We supply builders of fans, conveyors and farm machines. Their shafts bend under changing loads and their bolted-on housings are seldom in line, so rigid bearings wear out early.
We want a self-aligning ball bearing, used in pairs, one near each end of a shaft.

1. Volume: 200,000 a year.
2. Fit: shaft 35 mm k5 with a 42 mm shoulder; housing 72 mm H7 with a shoulder bored to 65 mm; width 17 mm to ISO 15. Shaft and housing corners have fillets of up to R1.1.
3. Alignment: runs with the shaft up to 2.5 degrees out of line with the housing, in any direction, with the angle changing as the shaft bends.
4. Duty: 1.5 kN radial load with 100 N thrust either way, at 1,000 r/min, for a rated life of 15,000 hours to ISO 281.
5. Shocks: 5 kN radial with the same thrust, within the static rating of ISO 76.
6. Covers: inside the 65 mm bore we leave 2 mm free beyond each face. Nothing may reach further, even at full misalignment.
7. Surroundings: -20 to +80 °C. The housing supplies the grease and keeps out dust.
8. Handling: it arrives and is fitted as one unit. Off the shaft, a fitter must be able to open it by hand for washing and inspection, without tools and without parts falling out.
9. Cost: no more than 14 dollars each at our factory gate, packed.

---

**What the shaft asks of the bearing**

1. **Two load cases.** The contact angle of decision 4 is 8.6°.
   - Running load, with thrust: 1,500 + 0.42 × cot 8.6° × 100 = 1,780 N.
   - Shock, with thrust: 5,000 + 0.44 × cot 8.6° × 100 = 5,290 N.
   - The second bearing on the shaft takes any tilting moment, so this one needs no stiffness against tilt.

**Where the tilt happens**

2. **The outer raceway is one hollow sphere about the bearing's centre.** Inner ring, balls and cage tilt together, and every ball keeps its distance from the centre, so nothing binds.
   - The alternative is a rigid bearing whose spherical outside sits in a seat ring. Its grooves would carry the load well. But three rings would share the 18.5 mm between bore and outside, two more spherical faces would need grinding, and it aligns by sliding, so it rubs each time the shaft bends. The cost aim and the changing angle rule it out.
   - The price of the hollow sphere is a small contact under each ball. That contact limits the load.

**Getting enough balls into 17 mm**

3. **Two rows.** A single row would need balls of about 13 mm to reach the shock load. That leaves some 5 mm for both ring walls together, and a row in the middle plane has no slope to take thrust. Two rows take thrust either way, one row for each direction.

4. **Fifteen balls of 8.731 mm (11/32 inch) in each row.** Their centres lie at radius 26.75 mm and 4.05 mm each side of the middle. The contact angle is atan(4.05/26.75) = 8.6°.
   - In steps of 1/32 inch, the next size down, 7.938 mm, fits 16 to a row with the same finger between balls and rates about 5.1 kN, short of 5.29.
   - The next step up, 9.525 mm, with 14 to a row, makes the two rows of pockets run into each other if the balls are to stay within the width.

5. **The rows are staggered by half a step, 12°.** Neighbouring balls of the two rows are then 9.84 mm apart, which leaves about 1 mm of cage between 8.88 mm pockets. With the rows in line, the same wall would put the ball tips 9.3 mm from the middle, outside the 8.5 mm half width. Staggered, they reach 8.42 mm.

**Raceways that carry the shock**

6. **Outer ring.** The sphere's radius is 31.425 mm. The wall is 4.6 mm at its thinnest, in the middle.
   - Worst ball: 5 × 5,290 / (30 × cos 8.6°) = 892 N.
   - On the sphere this gives a contact of 0.31 mm radius and a peak pressure of 1.5 × 892 / (π × 0.31²), about 4,430 MPa. ISO 76 allows 4,600 MPa for this type.
   - That pressure calls for through-hardened 100Cr6 at 60 to 64 HRC.

7. **Inner ring, of the same steel.** Each groove has a radius of 0.525 of the ball's diameter, 4.58 mm: close enough to spread the load, open enough to roll freely. The sphere always pushes a ball straight toward the bearing's centre, so it leans on the groove's side nearer the middle. The outer shoulders carry no load and can stay low, 0.87 mm above the groove's bottom. A ball can be pushed in over them.

8. **Both rings** have R1.5 corners, which clear the R1.1 fillets. About 2 mm of flat face bears on each shoulder.

**Holding thirty balls without a lid**

9. **One moulded cage in PA6-GF30.** A riveted pair of steel pressings would add pieces and a joining step. This cage is a backbone between the rows with 15 fingers toward each face, and it rides on the balls.
   - Pockets are 8.88 mm, giving 0.15 mm of play.
   - The fingers' outer walls stand 8.0 mm apart, less than the ball. They lie outside the ball's centre, so a ball riding over the shoulder springs each by only about 0.2 mm.
   - Once seated, a ball can move out about 0.2 mm before it meets those walls. It needs 0.87 mm to pass the shoulder.

10. **The outer ring goes on crosswise.** A filling notch would break the raceway, and a split ring would need joining. With two pockets empty at each of two opposite sides, the set reaches 30.13 mm from its centre and passes the mouth's 30.38 mm radius. With those pockets full it reaches 31.28 mm and can't come out.

**Making 200,000 a year**

- **Rings:** turned from seamless tube, hardened, then ground. Tube of 74 × 59 mm has a section of 1,570 mm², against 4,300 mm² for solid 74 mm bar, which serves the cost aim. Corners are turned to their arc before hardening. Seats and raceways are ground afterwards, since rings distort in the quench.
- **Cage:** injection-moulded in a two-plate mould that parts in the middle plane. Pockets widen by 0.5° a side toward the faces, and the inner and outer surfaces have 2.5° of draft, so all cores draw straight out. Both halves grip alike, so sprung blades in the fixed half must keep the cage in the moving half.
- **Balls:** bought, six million a year, in a standard diameter and sorted into size groups.

**Putting it together**

1. Wash the rings, gauge both raceways and choose the ball group that gives 0.02 mm radial clearance.
2. Slip the cage over the inner ring. The middle land centres it within 0.5 mm.
3. Snap in 26 balls, leaving the four pockets empty.
4. Slide the outer ring on crosswise, past the empty pockets, until the centres meet.
5. Turn it, still crosswise, until the empty pockets are in the open, and snap in the last four balls.
6. Swing the ring into line. Check clearance and running, then oil and pack.

**Check against the brief**

1. Volume: to be tested. The processes suit it; the rate of the crosswise assembly is unproven.
2. Fit: met for size, with 35, 72 and 17 mm and R1.5 corners. Running clearance is missed on the tightest k5 shaft: the fit alone takes all 0.020 mm. A looser ball group must be set before release, then tested on that shaft.
3. Alignment, 2.5°: met. The contact's centre stays about 1.9 mm inside the raceway's edge even with axial play and the narrowest ring, and the cage stays more than 1 mm from the sphere.
4. Life: met by calculation. The rating is 1.3 × 29.8 × (2 cos 8.6°)^0.7 × 15^(2/3) × 8.731^1.8 = 18.8 kN, so life is (18.8/1.78)³ million turns, about 19,600 hours.
5. Shocks: met. The static rating is about 5.9 kN against 5.29.
6. Covers: met. At full tilt the balls stand 1.1 mm beyond the outer ring's face, about 1.2 mm with axial play and the narrowest ring.
7. Temperature: to be tested, for the cage in the chosen grease.
8. Handling: the inner set swings right round by hand, and the full set can't leave the mouth. Ball retention is to be tested. So is the snap, which is estimated to stretch the cage 0.9% against about 1.2% that it recovers from.
9. Cost: not costed. Tube, a one-piece cage and standard balls serve it.

**Trade-offs I accept**

- A tight k5 fit uses up clearance. At 0.025 mm interference the groove grows by 0.025 × 35/44.75 = 0.020 mm, all of the nominal clearance. Tight or hot shafts need a looser ball group. This stays open: the clearance in the first assembly step must be worked out anew for this fit and for a shaft warmer than the housing.
- Nothing stops the tilt. The shaft and housing must keep it within 2.5°.
- Even in line, a ball can stand 0.04 mm beyond a face at the lowest width and full axial play.
- The bearing is open and depends on the housing's seals.

design.py (build123d, millimetres) builds the pieces and their assembly, and ends with product, the parts list, where each made piece names the folder of its shop programs. Its other words: bodies: what moves as one, the first standing still; joins: how the copies of a body hold; joints: a tree, each at 0 in the pose drawn; couples: gears, screws, belts and cables; order: each copy with the way it comes from, and how far; show: about six seconds of the product at work; stands: false if it is held, hung or bolted down; mounted: what a wall, door or bench holds; planet: wheels on a carrier; part_of: the larger machine; carries: the load of its use; yearly: how many are made in a year; spec: the ratings, loads, sizes and flows of such a product; turn: leaves its place by turning; aside: pushed off its place meanwhile.

FILE: design.py
"""Open double-row self-aligning ball bearing with a moulded snap cage."""
from math import atan2, cos, hypot, radians, sin, tan

from build123d import *


# Standard faces: ISO 15 size 1207, for a 35 k5 shaft and a 72 H7 housing
BORE, OUTSIDE = 35, 72
WIDTH = 17
CORNER = 1.5  # within the 1.1 to 2 of ISO 582; clears a fillet of 1.1 on the shaft and in the housing

# Balls
BALL = 8.731  # 11/32 inch, bought sorted in size groups
PER_ROW = 15
STEP = 360 / PER_ROW
PITCH_R = (BORE + OUTSIDE) / 4
ROW = 4.05  # each row from the middle plane
UPPER, LOWER = 1, -1
STAGGER = {UPPER: 0, LOWER: STEP / 2}  # the lower row nests half a step further round
FIRST_BALL = -93.5
ORBIT = hypot(PITCH_R, ROW)  # from the bearing's centre to each ball's
CONTACT = atan2(ROW, PITCH_R)

# Rings
CLEARANCE = 0.02  # radial, ISO 5753 class normal; set at assembly by choosing the balls' size group
SPHERE_R = ORBIT + BALL / 2 + CLEARANCE / 4
MOUTH_CHAMFER = 0.5
SHOULDER_D, SHOULDER_EDGE = 46.5, 0.6
GROOVE_R = 0.525 * BALL
GROOVE_EDGE = 1  # rounded, as each ball is pushed in over it
GROOVE_ORBIT = ORBIT - BALL / 2 - CLEARANCE / 4 + GROOVE_R
GROOVE_AT = (GROOVE_ORBIT * cos(CONTACT), GROOVE_ORBIT * sin(CONTACT))

# Cage: each finger is a thin outer wall on a web that slopes down toward the inner ring
CAGE_BORE, CAGE_D = 47.5, 59.2  # at the backbone; the middle land centres the bore until the balls are in
CAGE_DRAFT = 2.5
TIP_Z, TIP_WALL = 6.9, 0.9
WEB_TOP, WEB_FOOT, WEB_BLEND = 5, 3.2, 1.5
POCKET, POCKET_DRAFT = BALL + 0.15, 0.5
SLOT = 8  # between two fingers' outer walls, which a ball springs apart as it rides over the shoulder
SNAP_OUT, SNAP_UP = 0.9, 1.5  # a ball's way from its seat over the shoulder


def make_outer_ring():
    with BuildPart() as ring:
        with BuildSketch(Plane.XZ) as section:
            Rectangle(OUTSIDE / 2, WIDTH, align=(Align.MIN, Align.CENTER))
            Circle(SPHERE_R, mode=Mode.SUBTRACT)  # one raceway for both rows, about the bearing's centre
            fillet(section.vertices().group_by(Axis.X)[-1], CORNER)
            chamfer(section.vertices().group_by(Axis.X)[0], MOUTH_CHAMFER)
        revolve(axis=Axis.Z)
    return ring.part


def make_inner_ring():
    with BuildPart() as ring:
        with BuildSketch(Plane.XZ) as section:
            with Locations((BORE / 2, 0)):
                Rectangle((SHOULDER_D - BORE) / 2, WIDTH, align=(Align.MIN, Align.CENTER))
            fillet(section.vertices().group_by(Axis.X)[0], CORNER)
            fillet(section.vertices().group_by(Axis.X)[-1], SHOULDER_EDGE)
            with Locations(GROOVE_AT, (GROOVE_AT[0], -GROOVE_AT[1])):
                Circle(GROOVE_R, mode=Mode.SUBTRACT)
            fillet(section.vertices().group_by(Axis.X)[-1].sort_by(Axis.Y)[1:-1], GROOVE_EDGE)
        revolve(axis=Axis.Z)
    return ring.part


def pockets(row):
    """The rooms of one row of balls: round-bottomed bores in narrower radial slots, whose outer edges hold the balls in their groove.
    Both widen toward the face, so that their cores draw straight out."""
    half, seat, tip = SLOT / 2, POCKET / 2, TIP_Z - ROW
    flare = tip * tan(radians(POCKET_DRAFT))
    with BuildPart() as room:
        with BuildSketch(Plane.YZ):
            with BuildLine():
                ThreePointArc((-half, 0), (0, -half), (half, 0))
                Polyline((half, 0), (half + flare, tip), (-half - flare, tip), (-half, 0))
            make_face()
        extrude(amount=BALL / 2, both=True)
        with BuildSketch(Plane.XZ):
            with BuildLine():
                CenterArc((0, 0), seat, -90, 90)
                Polyline((seat, 0), (seat + flare, tip), (0, tip), (0, -seat))
            make_face()
        revolve(axis=Axis.Z)
    facing = Pos(Z=row * ROW) * Rot(X=0 if row == UPPER else 180)
    return [place * facing * room.part for place in PolarLocations(PITCH_R, PER_ROW, start_angle=STAGGER[row])]


def cage_ring():
    """The cage without its pockets."""
    slope = tan(radians(CAGE_DRAFT))
    tip_out = CAGE_D / 2 - TIP_Z * slope
    tip_in = tip_out - TIP_WALL
    web_top = (tip_in - (TIP_Z - WEB_TOP) * slope, WEB_TOP)
    web_foot = (CAGE_BORE / 2 + WEB_FOOT * slope, WEB_FOOT)
    with BuildPart() as ring:
        with BuildSketch(Plane.XZ) as section:
            with BuildLine():
                Polyline((CAGE_D / 2, 0), (tip_out, TIP_Z), (tip_in, TIP_Z), web_top, web_foot, (CAGE_BORE / 2, 0))
                mirror(about=Plane.XZ)
            make_face()
            fillet([v for v in section.vertices() if 0 < round(abs(v.Y), 3) < TIP_Z], WEB_BLEND)
        revolve(axis=Axis.Z)
    return ring.part


def make_cage():
    with BuildPart() as cage:
        add(cage_ring())
        add(pockets(UPPER) + pockets(LOWER), mode=Mode.SUBTRACT)
    return cage.part


def make_ball():
    with BuildPart() as ball:
        Sphere(BALL / 2)
    return ball.part


def polar(angle, r, z):
    return [r * cos(radians(angle)), r * sin(radians(angle)), z]


def ball_centre(row, angle):
    return polar(angle, PITCH_R, WIDTH / 2 + row * ROW)


def snap_in(name):
    """A ball goes in from its face: over the shoulder, between two fingers, down into the groove."""
    row, angle = SEATS[name]
    return {"put": [name], "path": [polar(angle, SNAP_OUT, row * SNAP_UP), [0, 0, row * WIDTH]]}


CENTRE = [0, 0, WIDTH / 2]
SEATS = {f"Ball-{first + k}": (row, FIRST_BALL + STAGGER[row] + k * STEP)
         for first, row in ((1, UPPER), (PER_ROW + 1, LOWER)) for k in range(PER_ROW)}

# A full set is wider than the outer ring's mouth, so the ring goes on crosswise while the four pockets next to this axis are empty
SWIVEL = FIRST_BALL + STEP / 4
LAST_BALLS = [name for name, (_, angle) in SEATS.items() if abs(sin(radians(angle - SWIVEL))) < sin(radians(STEP / 2))]

# Rolling without slip, for one turn of the shaft: the cage against the inner ring, and a ball in its pocket
CAGE_LAG = -(ORBIT + BALL / 2) / (2 * ORBIT)
BALL_SPIN = CAGE_LAG * (ORBIT - BALL / 2) * cos(CONTACT) / (BALL / 2)

if __name__ == "__main__":
    ball = make_ball()
    assembly = Compound(children=[
        Location(CENTRE) * make_outer_ring(),  # Outer ring-1
        Location(CENTRE) * make_inner_ring(),  # Inner ring-1
        Location(CENTRE) * Rot(Z=FIRST_BALL) * make_cage(),  # Cage-1
        *[Location(ball_centre(*seat)) * ball for seat in SEATS.values()],  # Ball
    ])

product = {
    "name": "Self-aligning ball bearing 35 x 72 x 17",
    "yearly": 200000,
    "pieces": {
        "Outer ring": {"folder": "outer_ring", "material": "bearing steel 100Cr6", "finish": "polished steel"},
        "Inner ring": {"folder": "inner_ring", "material": "bearing steel 100Cr6", "finish": "polished steel"},
        "Cage": {"folder": "cage", "material": "PA6-GF30", "finish": "black plastic"},
        "Ball": {"bought": f"BALL {BALL}", "material": "bearing steel 100Cr6", "finish": "polished steel"},
    },
    "bodies": {"outer": ["Outer ring-1"], "inner": ["Inner ring-1"], "cage": ["Cage-1"], **{name.lower(): [name] for name in SEATS}},
    # A ball snaps in between the shoulder and the outer walls of two fingers, and then rolls loose in its pocket as a body of its own
    "joins": [[name, "Cage-1", "snap"] for name in SEATS],
    "joints": [
        # In service the shaft sets the tilt, 2.5 degrees at most; off the shaft the inner set swings right round.
        {"name": "shaft", "type": "ball", "on": "outer", "moves": "inner", "at": CENTRE, "axis": [0, 0, 1],
         "range": {"tilt": [-180, 180], "lean": [-180, 180], "turn": [-720, 720]}},
        # The cage touches neither ring: it rides on the balls, about the inner ring's axis
        {"name": "cage", "type": "hinge", "on": "inner", "moves": "cage", "at": CENTRE, "axis": [0, 0, 1]},
        *[{"name": name.lower(), "type": "hinge", "on": "cage", "moves": name.lower(), "at": ball_centre(row, angle),
           "axis": polar(angle, -row * sin(CONTACT), cos(CONTACT))} for name, (row, angle) in SEATS.items()],
    ],
    "couples": [
        {"follows": "cage", "drive": "shaft.turn", "ratio": CAGE_LAG, "between": ["Ball-1", "Outer ring-1"], "friction": True, "planet": True},
        *[{"follows": name.lower(), "drive": "shaft.turn", "ratio": BALL_SPIN, "between": [name, "Inner ring-1"],
           "friction": True, "planet": True} for name in SEATS],
    ],
    "order": [
        {"put": ["Inner ring-1"]},
        {"put": ["Cage-1"], "from": [0, 0, 1], "travel": WIDTH},
        *[snap_in(name) for name in SEATS if name not in LAST_BALLS],
        # The last four balls and the outer ring go in together. The balls wait aside while the ring slides on crosswise.
        # The first 120 degrees of its turn leave it crosswise again, with their pockets in the open, and there they are
        # snapped in; the second 120 degrees swing it into line over the full set
        *map(snap_in, LAST_BALLS),
        {"put": ["Outer ring-1"], "from": polar(SWIVEL + 90, 1, 0), "travel": OUTSIDE,
         "aside": {name: [0, 0, SEATS[name][0] * OUTSIDE / 2] for name in LAST_BALLS},
         "turn": {"at": CENTRE, "axis": polar(SWIVEL + 45, hypot(1, 1), 1), "angle": 240}},
    ],
    "show": [
        {"move": {"shaft.turn": 360}, "seconds": 2.5, "steady": True},
        {"move": {"shaft.tilt": 2.5, "shaft.turn": 540}, "seconds": 1.25, "steady": True},
        {"move": {"shaft.tilt": 60, "shaft.turn": 630}, "seconds": 1.25},
        {"move": {"shaft.tilt": 0, "shaft.turn": 720}, "seconds": 1.25},
    ],
    "carries": [{"on": ["Inner ring-1"], "newtons": 6000, "way": [1, 0, 0]}],  # the static radial rating; it passes through the balls, not the cage
    # In use a housing holds the outer ring and a shaft the inner; loose, it lies on either face
    "stands": False,
    "mounted": ["Outer ring-1"],
    "part_of": "fan or conveyor, between its shaft and its housing",
    "spec": {"size": [OUTSIDE, OUTSIDE, WIDTH], "grams": 320},
}
